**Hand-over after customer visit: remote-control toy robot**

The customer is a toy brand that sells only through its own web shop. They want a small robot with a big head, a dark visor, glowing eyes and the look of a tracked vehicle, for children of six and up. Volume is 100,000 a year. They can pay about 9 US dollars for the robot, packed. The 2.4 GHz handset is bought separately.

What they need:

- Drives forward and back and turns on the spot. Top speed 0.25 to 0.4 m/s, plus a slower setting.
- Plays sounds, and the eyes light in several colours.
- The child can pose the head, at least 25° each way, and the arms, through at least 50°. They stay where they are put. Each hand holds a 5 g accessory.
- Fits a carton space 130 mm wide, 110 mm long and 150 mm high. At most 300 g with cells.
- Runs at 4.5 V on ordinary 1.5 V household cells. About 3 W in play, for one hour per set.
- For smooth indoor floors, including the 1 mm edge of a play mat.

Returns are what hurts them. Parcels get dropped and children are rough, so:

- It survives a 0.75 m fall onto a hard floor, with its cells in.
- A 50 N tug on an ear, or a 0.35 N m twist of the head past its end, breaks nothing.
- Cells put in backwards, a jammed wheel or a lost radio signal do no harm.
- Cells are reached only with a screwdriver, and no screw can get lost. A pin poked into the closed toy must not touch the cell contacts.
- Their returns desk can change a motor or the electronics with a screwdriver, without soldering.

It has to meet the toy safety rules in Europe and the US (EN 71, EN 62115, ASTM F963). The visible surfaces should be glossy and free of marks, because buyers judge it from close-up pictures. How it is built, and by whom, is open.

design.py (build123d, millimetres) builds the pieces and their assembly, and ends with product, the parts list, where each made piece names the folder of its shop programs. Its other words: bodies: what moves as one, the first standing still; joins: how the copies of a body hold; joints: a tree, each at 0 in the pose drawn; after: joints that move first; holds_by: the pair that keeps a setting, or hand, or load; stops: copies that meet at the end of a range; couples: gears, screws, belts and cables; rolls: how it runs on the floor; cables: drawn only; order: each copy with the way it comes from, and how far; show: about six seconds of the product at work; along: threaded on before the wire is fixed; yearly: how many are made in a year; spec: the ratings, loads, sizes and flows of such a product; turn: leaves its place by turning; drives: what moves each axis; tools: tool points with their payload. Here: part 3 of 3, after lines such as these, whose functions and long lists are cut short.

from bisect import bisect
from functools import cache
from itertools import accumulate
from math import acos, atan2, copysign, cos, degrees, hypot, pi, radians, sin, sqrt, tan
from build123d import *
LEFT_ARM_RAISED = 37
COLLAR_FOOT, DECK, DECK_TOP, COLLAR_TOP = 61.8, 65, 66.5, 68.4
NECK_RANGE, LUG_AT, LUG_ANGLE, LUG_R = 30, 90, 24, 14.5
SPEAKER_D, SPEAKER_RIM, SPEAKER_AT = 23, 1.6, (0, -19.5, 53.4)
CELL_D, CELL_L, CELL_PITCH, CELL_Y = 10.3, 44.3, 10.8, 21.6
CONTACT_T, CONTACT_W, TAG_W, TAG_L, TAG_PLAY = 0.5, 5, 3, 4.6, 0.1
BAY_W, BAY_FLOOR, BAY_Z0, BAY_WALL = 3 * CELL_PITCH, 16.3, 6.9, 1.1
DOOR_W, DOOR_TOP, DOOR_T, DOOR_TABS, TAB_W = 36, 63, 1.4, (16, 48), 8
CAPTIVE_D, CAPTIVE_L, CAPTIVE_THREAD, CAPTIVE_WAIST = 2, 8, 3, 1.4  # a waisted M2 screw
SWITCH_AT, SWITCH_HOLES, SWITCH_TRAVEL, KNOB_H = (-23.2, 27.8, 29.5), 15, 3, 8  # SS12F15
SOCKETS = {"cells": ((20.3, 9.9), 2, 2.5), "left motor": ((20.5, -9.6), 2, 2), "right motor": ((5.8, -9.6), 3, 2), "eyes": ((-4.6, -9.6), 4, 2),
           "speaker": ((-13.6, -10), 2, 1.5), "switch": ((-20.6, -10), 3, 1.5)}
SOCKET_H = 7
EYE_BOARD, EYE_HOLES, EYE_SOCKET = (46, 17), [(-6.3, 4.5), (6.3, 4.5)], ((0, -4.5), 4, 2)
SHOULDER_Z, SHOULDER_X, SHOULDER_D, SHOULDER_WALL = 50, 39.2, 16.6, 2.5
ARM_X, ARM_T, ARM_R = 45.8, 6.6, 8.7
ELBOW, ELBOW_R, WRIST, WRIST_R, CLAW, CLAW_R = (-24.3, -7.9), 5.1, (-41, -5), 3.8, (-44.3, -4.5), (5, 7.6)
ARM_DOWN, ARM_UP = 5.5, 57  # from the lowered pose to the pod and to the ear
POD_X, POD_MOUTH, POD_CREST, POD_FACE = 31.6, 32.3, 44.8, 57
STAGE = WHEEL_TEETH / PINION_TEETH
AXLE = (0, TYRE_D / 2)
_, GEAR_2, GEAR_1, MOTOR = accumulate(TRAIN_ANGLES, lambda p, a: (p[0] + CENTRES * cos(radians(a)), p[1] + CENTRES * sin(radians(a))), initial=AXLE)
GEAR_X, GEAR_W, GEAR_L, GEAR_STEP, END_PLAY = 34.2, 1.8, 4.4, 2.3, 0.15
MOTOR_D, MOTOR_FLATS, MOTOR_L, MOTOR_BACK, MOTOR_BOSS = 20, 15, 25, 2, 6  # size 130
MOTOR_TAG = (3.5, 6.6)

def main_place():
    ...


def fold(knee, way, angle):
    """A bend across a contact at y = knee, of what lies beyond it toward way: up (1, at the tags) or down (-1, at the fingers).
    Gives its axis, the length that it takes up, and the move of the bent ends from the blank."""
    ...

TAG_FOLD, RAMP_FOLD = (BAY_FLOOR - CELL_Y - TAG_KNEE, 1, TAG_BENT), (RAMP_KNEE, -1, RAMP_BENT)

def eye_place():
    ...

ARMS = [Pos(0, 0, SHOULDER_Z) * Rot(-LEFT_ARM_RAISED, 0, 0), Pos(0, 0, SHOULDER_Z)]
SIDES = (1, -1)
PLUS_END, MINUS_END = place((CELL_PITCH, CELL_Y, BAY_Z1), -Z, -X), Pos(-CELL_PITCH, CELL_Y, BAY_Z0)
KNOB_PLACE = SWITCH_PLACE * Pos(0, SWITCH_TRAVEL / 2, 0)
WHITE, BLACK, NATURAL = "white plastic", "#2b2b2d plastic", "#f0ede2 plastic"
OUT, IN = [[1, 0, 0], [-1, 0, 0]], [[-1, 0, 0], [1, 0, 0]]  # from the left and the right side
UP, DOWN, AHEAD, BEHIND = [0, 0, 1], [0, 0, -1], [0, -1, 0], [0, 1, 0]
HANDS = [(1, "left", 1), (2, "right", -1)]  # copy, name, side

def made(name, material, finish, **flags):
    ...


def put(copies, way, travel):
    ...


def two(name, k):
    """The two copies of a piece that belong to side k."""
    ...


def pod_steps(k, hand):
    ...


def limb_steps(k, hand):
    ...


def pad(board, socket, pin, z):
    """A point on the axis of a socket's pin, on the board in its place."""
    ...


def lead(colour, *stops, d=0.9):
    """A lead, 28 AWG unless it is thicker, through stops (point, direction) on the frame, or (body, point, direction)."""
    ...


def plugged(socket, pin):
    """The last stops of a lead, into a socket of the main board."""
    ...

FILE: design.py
def leads():
    """Each lead runs out in a loop in front of its socket, so that its plug can be drawn and put in with the chest off."""
    switch_x, switch_y, switch_z = SWITCH_AT
    lug_y, tag_x, tag_z = switch_y - 7.8, POD_X - MOTOR_L - 1.4, MOTOR[1] + MOTOR_TAG[1] + 0.15
    plus, minus = (list((end * fold(*TAG_FOLD)[2] * Pos(0, BAY_FLOOR - CELL_Y - TAG_L + 0.5, 0)).position) for end in (PLUS_END, MINUS_END))
    out = [lead("red", (plus, [1, 0, 0]), ([21, 12.6, 50], [1, 0, 0]), ([26.8, 6, 50], AHEAD), ([27.5, -8, 49], AHEAD), ([23.3, -13, 51], [-2, 0, 1]),
                *plugged("cells", 0), d=1.1),
           lead("black", (minus, [1, -1, 0]), ([-4, 6, 9.5], [1, -1, 0]), ([0, -2, 17], UP), ([0, -5, 27], [0, -1, 2]), ([9, -14, 39], [2, 0, 1]),
                ([20, -12, 47], [1, 1, 1]), *plugged("cells", 1), d=1.1)]
    for pin, colour in enumerate(("red", "black")):
        z = switch_z + 3 - 3 * pin
        out.append(lead(("orange", "grey")[pin], ([switch_x, lug_y, z], AHEAD), ([-26.8, 9, z + 1.5], AHEAD), ([-26.8, -7, 40 - pin], AHEAD),
                        ([-24.5 + pin, -11.5, 36.5], [1, 0, -1]), *plugged("switch", pin)))
        for _, hand, s in HANDS:
            tag, socket = [s * tag_x, s * MOTOR[0] + MOTOR_TAG[0] * s * (1 - 2 * pin), tag_z], SOCKETS[f"{hand} motor"]
            x, _, z = pad(main_place(), socket, pin * (socket[1] - 1), 0)
            out.append(lead(colour, (tag, UP), ([tag[0], tag[1] - 3.8, tag_z + 3.6], AHEAD), ([(tag[0] + x) / 2, -15 - 2 * pin, 31 + pin], [1, 0, 0]),
                            *plugged(f"{hand} motor", pin * (socket[1] - 1))))
        x = 7 * (2 * pin - 1)
        out.append(lead(("yellow", "white")[pin], ([x, SPEAKER_AT[1] + 2.4, SPEAKER_AT[2] - 3], BEHIND), ([x - 2, -11, 45], [-1, 0, -2]),
                        ([-13 + 2 * pin, -12, 38], [-1, 0, -2]), *plugged("speaker", pin)))
    for pin, colour in enumerate(("white", "red", "green", "blue")):
        x = (pin - 1.5) * 1.1
        out.append(lead(colour, *(("head", pad(eye_place(), EYE_SOCKET, pin, z), BEHIND) for z in (0, -SOCKET_H)), ("head", [x * 1.5, 4, 81], DOWN),
                        ("head", [x, 0, 69], DOWN), ([x, 0, 56], DOWN), ([x * 1.5 - 2, -6, 46], [0, -1, -2]), ([x * 1.8 - 4.5, -9, 39], DOWN), *plugged("eyes", pin)))
    return out


def train(k, hand, s):
    """The bodies of one drive: name, axis and copies."""
    first, second = two("Compound gear", k)
    return [(f"{hand} wheel", AXLE, [f"Output gear-{k}", f"Axle-{k}", f"Wheel-{k}", f"Tyre-{k}"]), (f"{hand} second gear", GEAR_2, [second]),
            (f"{hand} first gear", GEAR_1, [first]), (f"{hand} rotor", MOTOR, [f"Pinion-{k}", f"Motor shaft-{k}"])]


MOTOR_NAME, SWITCH_NAME = "brushed DC motor, size 130, knurled shaft 2 x 5.5, 3 to 4.5 V, 11500 rpm, 0.3 A", "slide switch SS12F15 G8, one pole, 0.5 A"
TAPPING_8 = {"bought": "TAPPING 2.3x8"}

product = {
    "name": "Remote-control toy robot",
    "yearly": 100000,
    "pieces": {
        **made("Front torso", "ABS", WHITE), **made("Rear torso", "ABS", WHITE), **made("Battery door", "ABS", WHITE), **made("Collar", "ABS", "#222223 plastic"),
        **made("Left pane", "ABS", "#5fe8e0 plastic"), **made("Right pane", "ABS", "#5fe8e0 plastic"), **made("Chest blank", "ABS", BLACK),
        **made("End contact", "brass C260", "nickel", set=True), **made("Bridge contact", "brass C260", "nickel", set=True),
        **made("Cell spring", "spring steel", "nickel"),
        **made("Main board", "FR4", "green"), **made("Eye board", "FR4", "green"), **made("Aerial", "copper", "copper"),
        **made("Head bowl", "ABS", WHITE), **made("Head crown", "ABS", WHITE), **made("Visor", "PC", "smoked clear"), **made("Eye baffle", "ABS", "black plastic"),
        **made("Diffuser", "PET", "#00dde6 plastic"),
        **made("Ear key", "ABS", BLACK), **made("Neck ring", "acetal (POM)", NATURAL),
        **made("Left ear", "ABS", BLACK), **made("Right ear", "ABS", BLACK), **made("Left fin cover", "ABS", BLACK), **made("Right fin cover", "ABS", BLACK),
        **made("Left arm", "ABS", BLACK), **made("Right arm", "ABS", BLACK), **made("Left arm cover", "ABS", BLACK), **made("Right arm cover", "ABS", BLACK),
        **made("Shoulder peg", "acetal (POM)", NATURAL),
        **made("Pod shell", "ABS", BLACK), **made("Pod cover", "ABS", BLACK), **made("Hub cap", "ABS", WHITE), **made("Gear plate", "acetal (POM)", BLACK),
        **made("Motor strap", "ABS", BLACK), **made("Pinion", "acetal (POM)", NATURAL), **made("Compound gear", "acetal (POM)", NATURAL),
        **made("Output gear", "acetal (POM)", NATURAL), **made("Axle", "cold-heading steel C10C", "nickel"), **made("Wheel", "acetal (POM)", BLACK),
        **made("Tyre", "TPE", "black rubber"),
        "Motor": {"bought": MOTOR_NAME, "material": "steel", "finish": "zinc steel", "grams": 16},
        "Motor shaft": {"bought": MOTOR_NAME, "material": "steel", "finish": "steel", "grams": 0.9},
        "Speaker": {"bought": "speaker 23 mm, 8 ohm 0.5 W", "material": "steel", "finish": "black plastic", "grams": 3},
        "Switch": {"bought": SWITCH_NAME, "material": "steel", "finish": "nickel", "grams": 1},
        "Switch knob": {"bought": SWITCH_NAME, "material": "PA6", "finish": "black plastic", "grams": 0.1},
        "Cell": {"bought": "CELL AAA", "grams": 11}, "Gear pin": {"bought": "ISO2338 1.5x10"},
        "Neck O-ring": {"bought": "ORING 18x1.5"}, "Shoulder O-ring": {"bought": "ORING 6x1.5"},
        "Door screw": {"bought": "captive pan-head screw M2x8, waisted, 3 of thread", "material": "steel", "finish": "zinc steel", "grams": 0.2,
                       "threads": [{"male": True, "d": CAPTIVE_D, "pitch": 0.4, "from": [0, 0, CAPTIVE_THREAD - CAPTIVE_L], "to": [0, 0, -CAPTIVE_L]}]},
        "Door insert": {"bought": "INSERT M2x4"}, "Torso screw": {"bought": "TAPPING 2.3x14"},
        "Board screw": {"bought": "TAPPING 2.3x6"}, "Eye screw": {"bought": "TAPPING 2.3x6"},
        "Switch screw": {"bought": "TAPPING 2x5"}, "Fin screw": {"bought": "TAPPING 1.4x4"},

        **{f"{name} screw": TAPPING_8 for name in ("Head", "Ear", "Neck", "Shoulder", "Drum", "Strap", "Plate")},
    },
    "bodies": {
        "frame": [],
        "head": ["Head bowl-1", "Head crown-1", "Visor-1", "Eye baffle-1", "Eye board-1", "Left ear-1", "Right ear-1", "Left fin cover-1", "Right fin cover-1",
                 "Neck ring-1", "Neck O-ring-1", *two("Ear screw", 1), *two("Ear screw", 2),
                 *(f"{name}-{k}" for name in ("Head screw", "Diffuser", "Eye screw", "Fin screw", "Ear key", "Neck screw") for k in (1, 2))],
        **{f"{hand} arm": [f"{hand.capitalize()} arm-1", f"{hand.capitalize()} arm cover-1", f"Shoulder peg-{k}", f"Shoulder O-ring-{k}", f"Shoulder screw-{k}"] for k, hand, _ in HANDS},
        **{name: copies for side in HANDS for name, _, copies in train(*side)},
        "knob": ["Switch knob-1"],
    },
    # The insert is pressed in hot, so that the plastic flows into its knurl, and the axle is knurled under its gear and wheel.
    "joins": [
        ["Left pane-1", "Front torso-1", "glue"], ["Right pane-1", "Front torso-1", "glue"], ["Speaker-1", "Collar-1", "glue"],
        ["Chest blank-1", "Front torso-1", "glue"], ["Left arm cover-1", "Left arm-1", "glue"], ["Right arm cover-1", "Right arm-1", "glue"],
        ["Door insert-1", "Rear torso-1", "press"], ["Aerial-1", "Main board-1", "solder"],
        *([f"{name} contact-{k}", "Rear torso-1", "stake"] for name in ("End", "Bridge") for k in (1, 2)),
        ["Cell spring-1", "Bridge contact-1", "solder"], ["Cell spring-2", "Bridge contact-2", "solder"], ["Cell spring-3", "End contact-2", "solder"],
        *([f"Diffuser-{k}", "Eye baffle-1", "glue"] for k in (1, 2)),
        *([f"{a}-{k}", f"{b}-{k}", "press"] for a, b in (("Pinion", "Motor shaft"), ("Output gear", "Axle"), ("Wheel", "Axle"), ("Tyre", "Wheel")) for k in (1, 2)),
    ],
    "joints": [
        *({"name": name, "type": "hinge", "on": "frame", "moves": name, "at": [s * (GEAR_X + GEAR_L), s * axis[0], axis[1]], "axis": [1, 0, 0]}
          for k, hand, s in HANDS for name, axis, _ in train(k, hand, s)),
        *({"name": f"{hand} shoulder", "type": "hinge", "on": "frame", "moves": f"{hand} arm", "at": [s * (SHOULDER_X - SHOULDER_WALL / 2), 0, SHOULDER_Z], "axis": [-1, 0, 0],
           "range": [-ARM_DOWN - raised, ARM_UP - raised], "holds_by": [f"Shoulder O-ring-{k}", "Rear torso-1"]} for (k, hand, s), raised in zip(HANDS, (LEFT_ARM_RAISED, 0))),
        {"name": "neck", "type": "hinge", "on": "frame", "moves": "head", "at": [0, 0, DECK], "axis": [0, 0, 1], "range": [-NECK_RANGE, NECK_RANGE],
         "after": {"left shoulder": -LEFT_ARM_RAISED}, "holds_by": ["Neck O-ring-1", "Collar-1"]},
        {"name": "power switch", "type": "slide", "on": "frame", "moves": "knob", "at": list(KNOB_PLACE.position), "axis": [0, 0, 1], "range": [-SWITCH_TRAVEL, 0],
         "holds_by": ["Switch knob-1", "Switch-1"]},
    ],
    "stops": [*({"joint": "neck", "at": s * NECK_RANGE, "between": ["Neck ring-1", "Collar-1"]} for s in SIDES),
              *({"joint": f"{hand} shoulder", "at": end - raised, "between": [f"{hand.capitalize()} arm-1", stop]} for (k, hand, _), raised in zip(HANDS, (LEFT_ARM_RAISED, 0))
                for end, stop in ((-ARM_DOWN, f"Pod shell-{k}"), (ARM_UP, f"{hand.capitalize()} ear-1")))],
    "couples": [{"follows": b[0], "drive": a[0], "ratio": -STAGE, "between": [b[2][0], a[2][0]]} for side in HANDS for a, b in zip(train(*side), train(*side)[1:])],
    # 0.7 mN m running and 1.2 mN m at the driver's limit of 0.6 A, times 45 and 73% for three stages; 11500 rpm at the motor is 256 rpm and 0.29 m/s at the tyre.
    # The peak is 3.5 N at a tyre that carries 1.2 N, so the tyres slip first.
    "drives": [{"joint": f"{hand} wheel", "by": [f"Motor-{k}", f"Motor shaft-{k}"], "rated": 0.022, "peak": 0.039, "speed": 1530} for k, hand, _ in HANDS],
    "tools": [{"on": f"{hand.capitalize()} arm-1", "at": list((arm * Pos(s * ARM_X, *CLAW)).position), "payload_kg": 0.005} for (_, hand, s), arm in zip(HANDS, ARMS)],
    "rolls": {"along": [0, -1, 0], "wheels": [[f"{hand} wheel", f"Tyre-{k}"] for k, hand, _ in HANDS]},
    # Rails. VBAT: three AAA cells, 4.5 V, over 26 AWG leads and a 3 A plug, through a 1.5 A resettable fuse, the guard against reversed cells Q1 and the
    # power MOSFET Q2; 0.8 A with all on, 1.5 A at most. The slide switch only pulls down the gates of these two, over one pair of leads.
    # HELD: VBAT through the Schottky diode D1 into 470 uF, 25 mA. +3V3: from HELD through the regulator, for the controller U1 and the receiver U2.
    # Motors: the two bridges of the driver U5 on VBAT, one pair of leads each; 0.3 A in normal running and 0.45 A at rated torque. The driver limits each to
    # 0.6 A when it starts, reverses or is jammed (1.4 W in the winding), and the controller, which reads that current, cuts a jammed motor after a second.
    # Both at the limit leave 3.1 V or more of fresh cells. On spent cells the driver lets go at 2.6 V, which leaves the receiver 2.3 V of the 2.2 that it needs.
    # Speaker: both legs of the voice chip U3's own bridge, one pair.
    # Eyes: common anode on VBAT, red, green and blue sunk by the controller, four leads up the neck. Aerial: the receiver.
    # There is no brake, encoder, sensor or stop button: the motors stop when the radio signal ends.
    # Every lead meets its board in a keyed JST plug that fits one socket only, and a drop of hot melt relieves each soldered end; plugs and drops aren't drawn
    "cables": leads(),
    "order": [
        *(step for k, hand, _ in HANDS for step in pod_steps(k, hand) + limb_steps(k, hand)),
        {"group": "eyes", "steps": [{"put": ["Eye baffle-1"]}, put(["Diffuser-1", "Diffuser-2"], AHEAD, 8), put("Eye board-1", BEHIND, 8), put(["Eye screw-1", "Eye screw-2"], BEHIND, 10)]},
        {"group": "collar", "steps": [{"put": ["Collar-1"]}, put("Speaker-1", DOWN, 25)]},
        {"group": "head", "steps": [
            {"put": ["Head bowl-1"]}, put("Visor-1", UP, 45), put("@eyes", UP, 45), put("Head crown-1", UP, 15),
            put("@left ear", OUT[0], 35), put("@right ear", OUT[1], 35), put(["Head screw-1", "Head screw-2"], DOWN, 42),
            put("@collar", DOWN, 12), put("Neck O-ring-1", DOWN, 25), put("Neck ring-1", DOWN, 25), put(["Neck screw-1", "Neck screw-2"], DOWN, 30)]},
        {"group": "receiver", "steps": [{"put": ["Main board-1"]}, put("Aerial-1", AHEAD, 10)]},
        {"group": "chest", "steps": [{"put": ["Front torso-1"]}, put(["Left pane-1", "Right pane-1"], AHEAD, 10), put("Chest blank-1", BEHIND, 35)]},
        {"group": "minus end", "steps": [{"put": ["End contact-2"]}, put("Cell spring-3", UP, 5)]},
        {"group": "lower bridge", "steps": [{"put": ["Bridge contact-1"]}, put("Cell spring-1", UP, 5)]},
        {"group": "upper bridge", "steps": [{"put": ["Bridge contact-2"]}, put("Cell spring-2", DOWN, 5)]},
        {"put": ["Rear torso-1"]},
        *(put(contact, BEHIND, 30) for contact in ("End contact-1", "@minus end", "@lower bridge", "@upper bridge")),
        put("Door insert-1", BEHIND, 15), put(["Switch-1", "Switch knob-1"], AHEAD, 40), put(["Switch screw-1", "Switch screw-2"], AHEAD, 40),
        put("@receiver", AHEAD, 20), put(["Board screw-1", "Board screw-2"], AHEAD, 25),
        # The rear half lies on its back. All six plugs go into the board from above, and the toy is tried, before the chest, which has no leads, goes on.
        *(put(group, AHEAD, 70) for group in ("@left pod", "@right pod", "@left peg", "@right peg", "@head", "@chest")),
        put([f"Torso screw-{k}" for k in (1, 2, 3, 4)], BEHIND, 55),
        *(step for k, hand, _ in HANDS for step in (put(f"@{hand} arm", OUT[k - 1], 22), put(f"Shoulder screw-{k}", OUT[k - 1], 22))),
        put(["Cell-1", "Cell-2", "Cell-3"], BEHIND, 30),
        {"put": ["Battery door-1"], "turn": {"at": [-DOOR_W / 2, 34.5, 30], "axis": [0, -0.08, 1], "angle": 15}, "path": [[1.7, 0.55, 0], [0, 25, 0]]},
        put("Door screw-1", BEHIND, 15),
    ],
    "show": [{"light": True, "seconds": 0.4}, {"move": {"roll": 110}, "seconds": 1.2}, {"move": {"left shoulder": -LEFT_ARM_RAISED}, "seconds": 0.6},
             {"move": {"neck": 28}, "seconds": 0.6}, {"move": {"neck": -28}, "seconds": 0.8}, {"move": {"neck": 0}, "seconds": 0.5},
             {"move": {"left shoulder": 12, "right shoulder": 49}, "seconds": 0.8}, {"move": {"roll": 0, "left shoulder": 0, "right shoulder": 0}, "seconds": 1.3}],
    "spec": {"size": [114, 96, 135], "grams": 220, "volts": 4.5, "watts": 3, "run_hours": 1},
}
